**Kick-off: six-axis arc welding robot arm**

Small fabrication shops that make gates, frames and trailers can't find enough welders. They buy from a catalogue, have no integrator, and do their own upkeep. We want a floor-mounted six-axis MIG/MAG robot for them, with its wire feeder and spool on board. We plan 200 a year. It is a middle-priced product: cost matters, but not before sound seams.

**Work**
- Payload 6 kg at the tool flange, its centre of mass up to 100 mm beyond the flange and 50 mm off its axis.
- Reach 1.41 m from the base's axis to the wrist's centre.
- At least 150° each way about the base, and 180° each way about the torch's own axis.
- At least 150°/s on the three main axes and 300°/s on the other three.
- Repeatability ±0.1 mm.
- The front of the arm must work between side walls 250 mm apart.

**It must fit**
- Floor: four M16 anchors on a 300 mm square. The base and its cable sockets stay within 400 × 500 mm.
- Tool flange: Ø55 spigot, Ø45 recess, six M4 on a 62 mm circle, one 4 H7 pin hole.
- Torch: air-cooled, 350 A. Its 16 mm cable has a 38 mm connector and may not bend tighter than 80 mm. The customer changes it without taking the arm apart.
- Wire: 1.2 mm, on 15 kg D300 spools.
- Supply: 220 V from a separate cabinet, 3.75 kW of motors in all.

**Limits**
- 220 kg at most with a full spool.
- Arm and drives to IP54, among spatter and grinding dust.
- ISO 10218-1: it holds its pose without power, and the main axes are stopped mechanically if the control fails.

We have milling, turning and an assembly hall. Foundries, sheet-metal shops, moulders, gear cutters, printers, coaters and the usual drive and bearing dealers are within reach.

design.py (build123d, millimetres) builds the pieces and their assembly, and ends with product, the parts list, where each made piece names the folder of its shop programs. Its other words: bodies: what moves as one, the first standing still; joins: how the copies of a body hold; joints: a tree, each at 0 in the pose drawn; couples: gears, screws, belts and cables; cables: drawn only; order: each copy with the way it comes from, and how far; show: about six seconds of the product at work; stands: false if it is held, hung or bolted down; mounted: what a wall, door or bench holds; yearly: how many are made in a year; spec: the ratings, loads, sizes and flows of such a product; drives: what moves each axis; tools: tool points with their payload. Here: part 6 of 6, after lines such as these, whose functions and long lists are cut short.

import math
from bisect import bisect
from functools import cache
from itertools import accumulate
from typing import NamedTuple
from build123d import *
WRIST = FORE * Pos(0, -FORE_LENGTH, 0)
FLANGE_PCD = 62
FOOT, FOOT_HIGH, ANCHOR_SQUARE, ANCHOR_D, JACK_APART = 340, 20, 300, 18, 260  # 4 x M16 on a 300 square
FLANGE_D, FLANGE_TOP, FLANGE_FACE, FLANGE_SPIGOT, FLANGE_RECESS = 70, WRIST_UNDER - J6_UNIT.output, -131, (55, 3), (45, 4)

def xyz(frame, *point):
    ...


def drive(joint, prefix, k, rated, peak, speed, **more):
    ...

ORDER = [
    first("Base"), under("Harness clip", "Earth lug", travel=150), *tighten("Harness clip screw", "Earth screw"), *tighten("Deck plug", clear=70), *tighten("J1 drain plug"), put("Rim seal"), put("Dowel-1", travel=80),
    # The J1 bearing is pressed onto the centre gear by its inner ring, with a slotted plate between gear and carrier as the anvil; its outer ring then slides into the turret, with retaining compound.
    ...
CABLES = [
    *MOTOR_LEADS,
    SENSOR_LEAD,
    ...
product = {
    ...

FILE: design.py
    # The hollow units' own drag is taken off at their inputs: J4 (0.64 x 60 / 28 - 0.85) x 50 = 26 Nm, J6 (0.32 x 50 / 18 x 0.93 - 0.25) x 30 = 17 Nm. The small motors run to 6000 rpm.
    "drives": [drive("J1", "Main", 1, 490, 1225, 174), drive("J2", "Main", 2, 600, 1500, 175), drive("J3", "J3", 1, 240, 610, 185),
               drive("J4", "J4", 1, 26, 110, 330), drive("J5", "Wrist", 1, 20, 43, 360), drive("J6", "Wrist", 2, 17, 50, 410, **{"with": "J5"})],
    "tools": [{"on": "Tool flange-1", "at": xyz(WRIST, 0, 0, FLANGE_FACE), "payload_kg": 6}],
    # The controller stands in a cabinet of its own; the robot's cables end at the two sockets on the base.
    # Rails: 220 V three-phase from six servo drives (11 A rated and 24 A peak on J1 and J2, three pins a phase; 13 A peak J3, 5 A J4, 3 A J5 and J6) and 24 V 3 A for the brakes, on the power socket;
    #   5 V 1 A for the encoders and the stop's two 24 V 10 mA channels, on the smaller signal socket; 3.6 V from two lithium cells on the battery board, which keeps the encoders' turn counts.
    # Each motor has an orange cable (phases and earth from its drive, brake from its relay; 1.5 mm2 on J1 to J3, 0.5 mm2 on the rest) and a green one (encoder, to its drive), each with a keyed plug at the motor.
    # Those of J5 and J6 part at the two connectors on the elbow's back, so that the forearm and the J4 belt come off without the harness.
    # The base has an earth wire of its own; turret and elbow are earthed through the 1.5 mm2 cores of J1 to J3, and a 2.5 mm2 wire bonds the forearm to the elbow. The fuses and the mains switch are in the cabinet.
    # The cabinet's two-channel stop cuts the drives and drops the brakes. The shock sensor's two contacts open it: they run in the torch cable to the feeder, and from there in the grey lead to the signal socket.
    # The welding source feeds the feeder: red cable 350 A, blue gas hose, black lead 24 V 5 A for its motor and valve, each gripped by a gland. The torch cable takes current, gas and wire on to the torch.
    # The welding circuit is insulated from the robot by the feeder drive's foot, the liner's coupling and the torch body's jacket.
    "cables": CABLES,
    "order": ORDER,
    "show": [{"move": {"J1": 35, "J2": 22, "J3": -8, "J4": 20, "J5": -25, "J6": 110}, "seconds": 1.5}, {"move": {"J1": -15, "J2": 22, "J3": -8, "J4": -20, "J5": -25, "J6": -110}, "seconds": 2.5, "steady": True},
             {"move": {"J1": -30, "J2": -12, "J3": -15, "J4": -50, "J5": -70, "J6": 0}, "seconds": 1}, {"move": {"J1": 0, "J2": 0, "J3": 0, "J4": 0, "J5": 0, "J6": 0}, "seconds": 1}],
    "stands": False,
    "mounted": ["Base-1"],
    "spec": {"grams": 180000, "volts": 220, "watts": 3750, "ip": 54, "mates": [["Tool flange-1", f"PCD {FLANGE_PCD}"], ["Base-1", f"holes {ANCHOR_SQUARE}"]]},
}
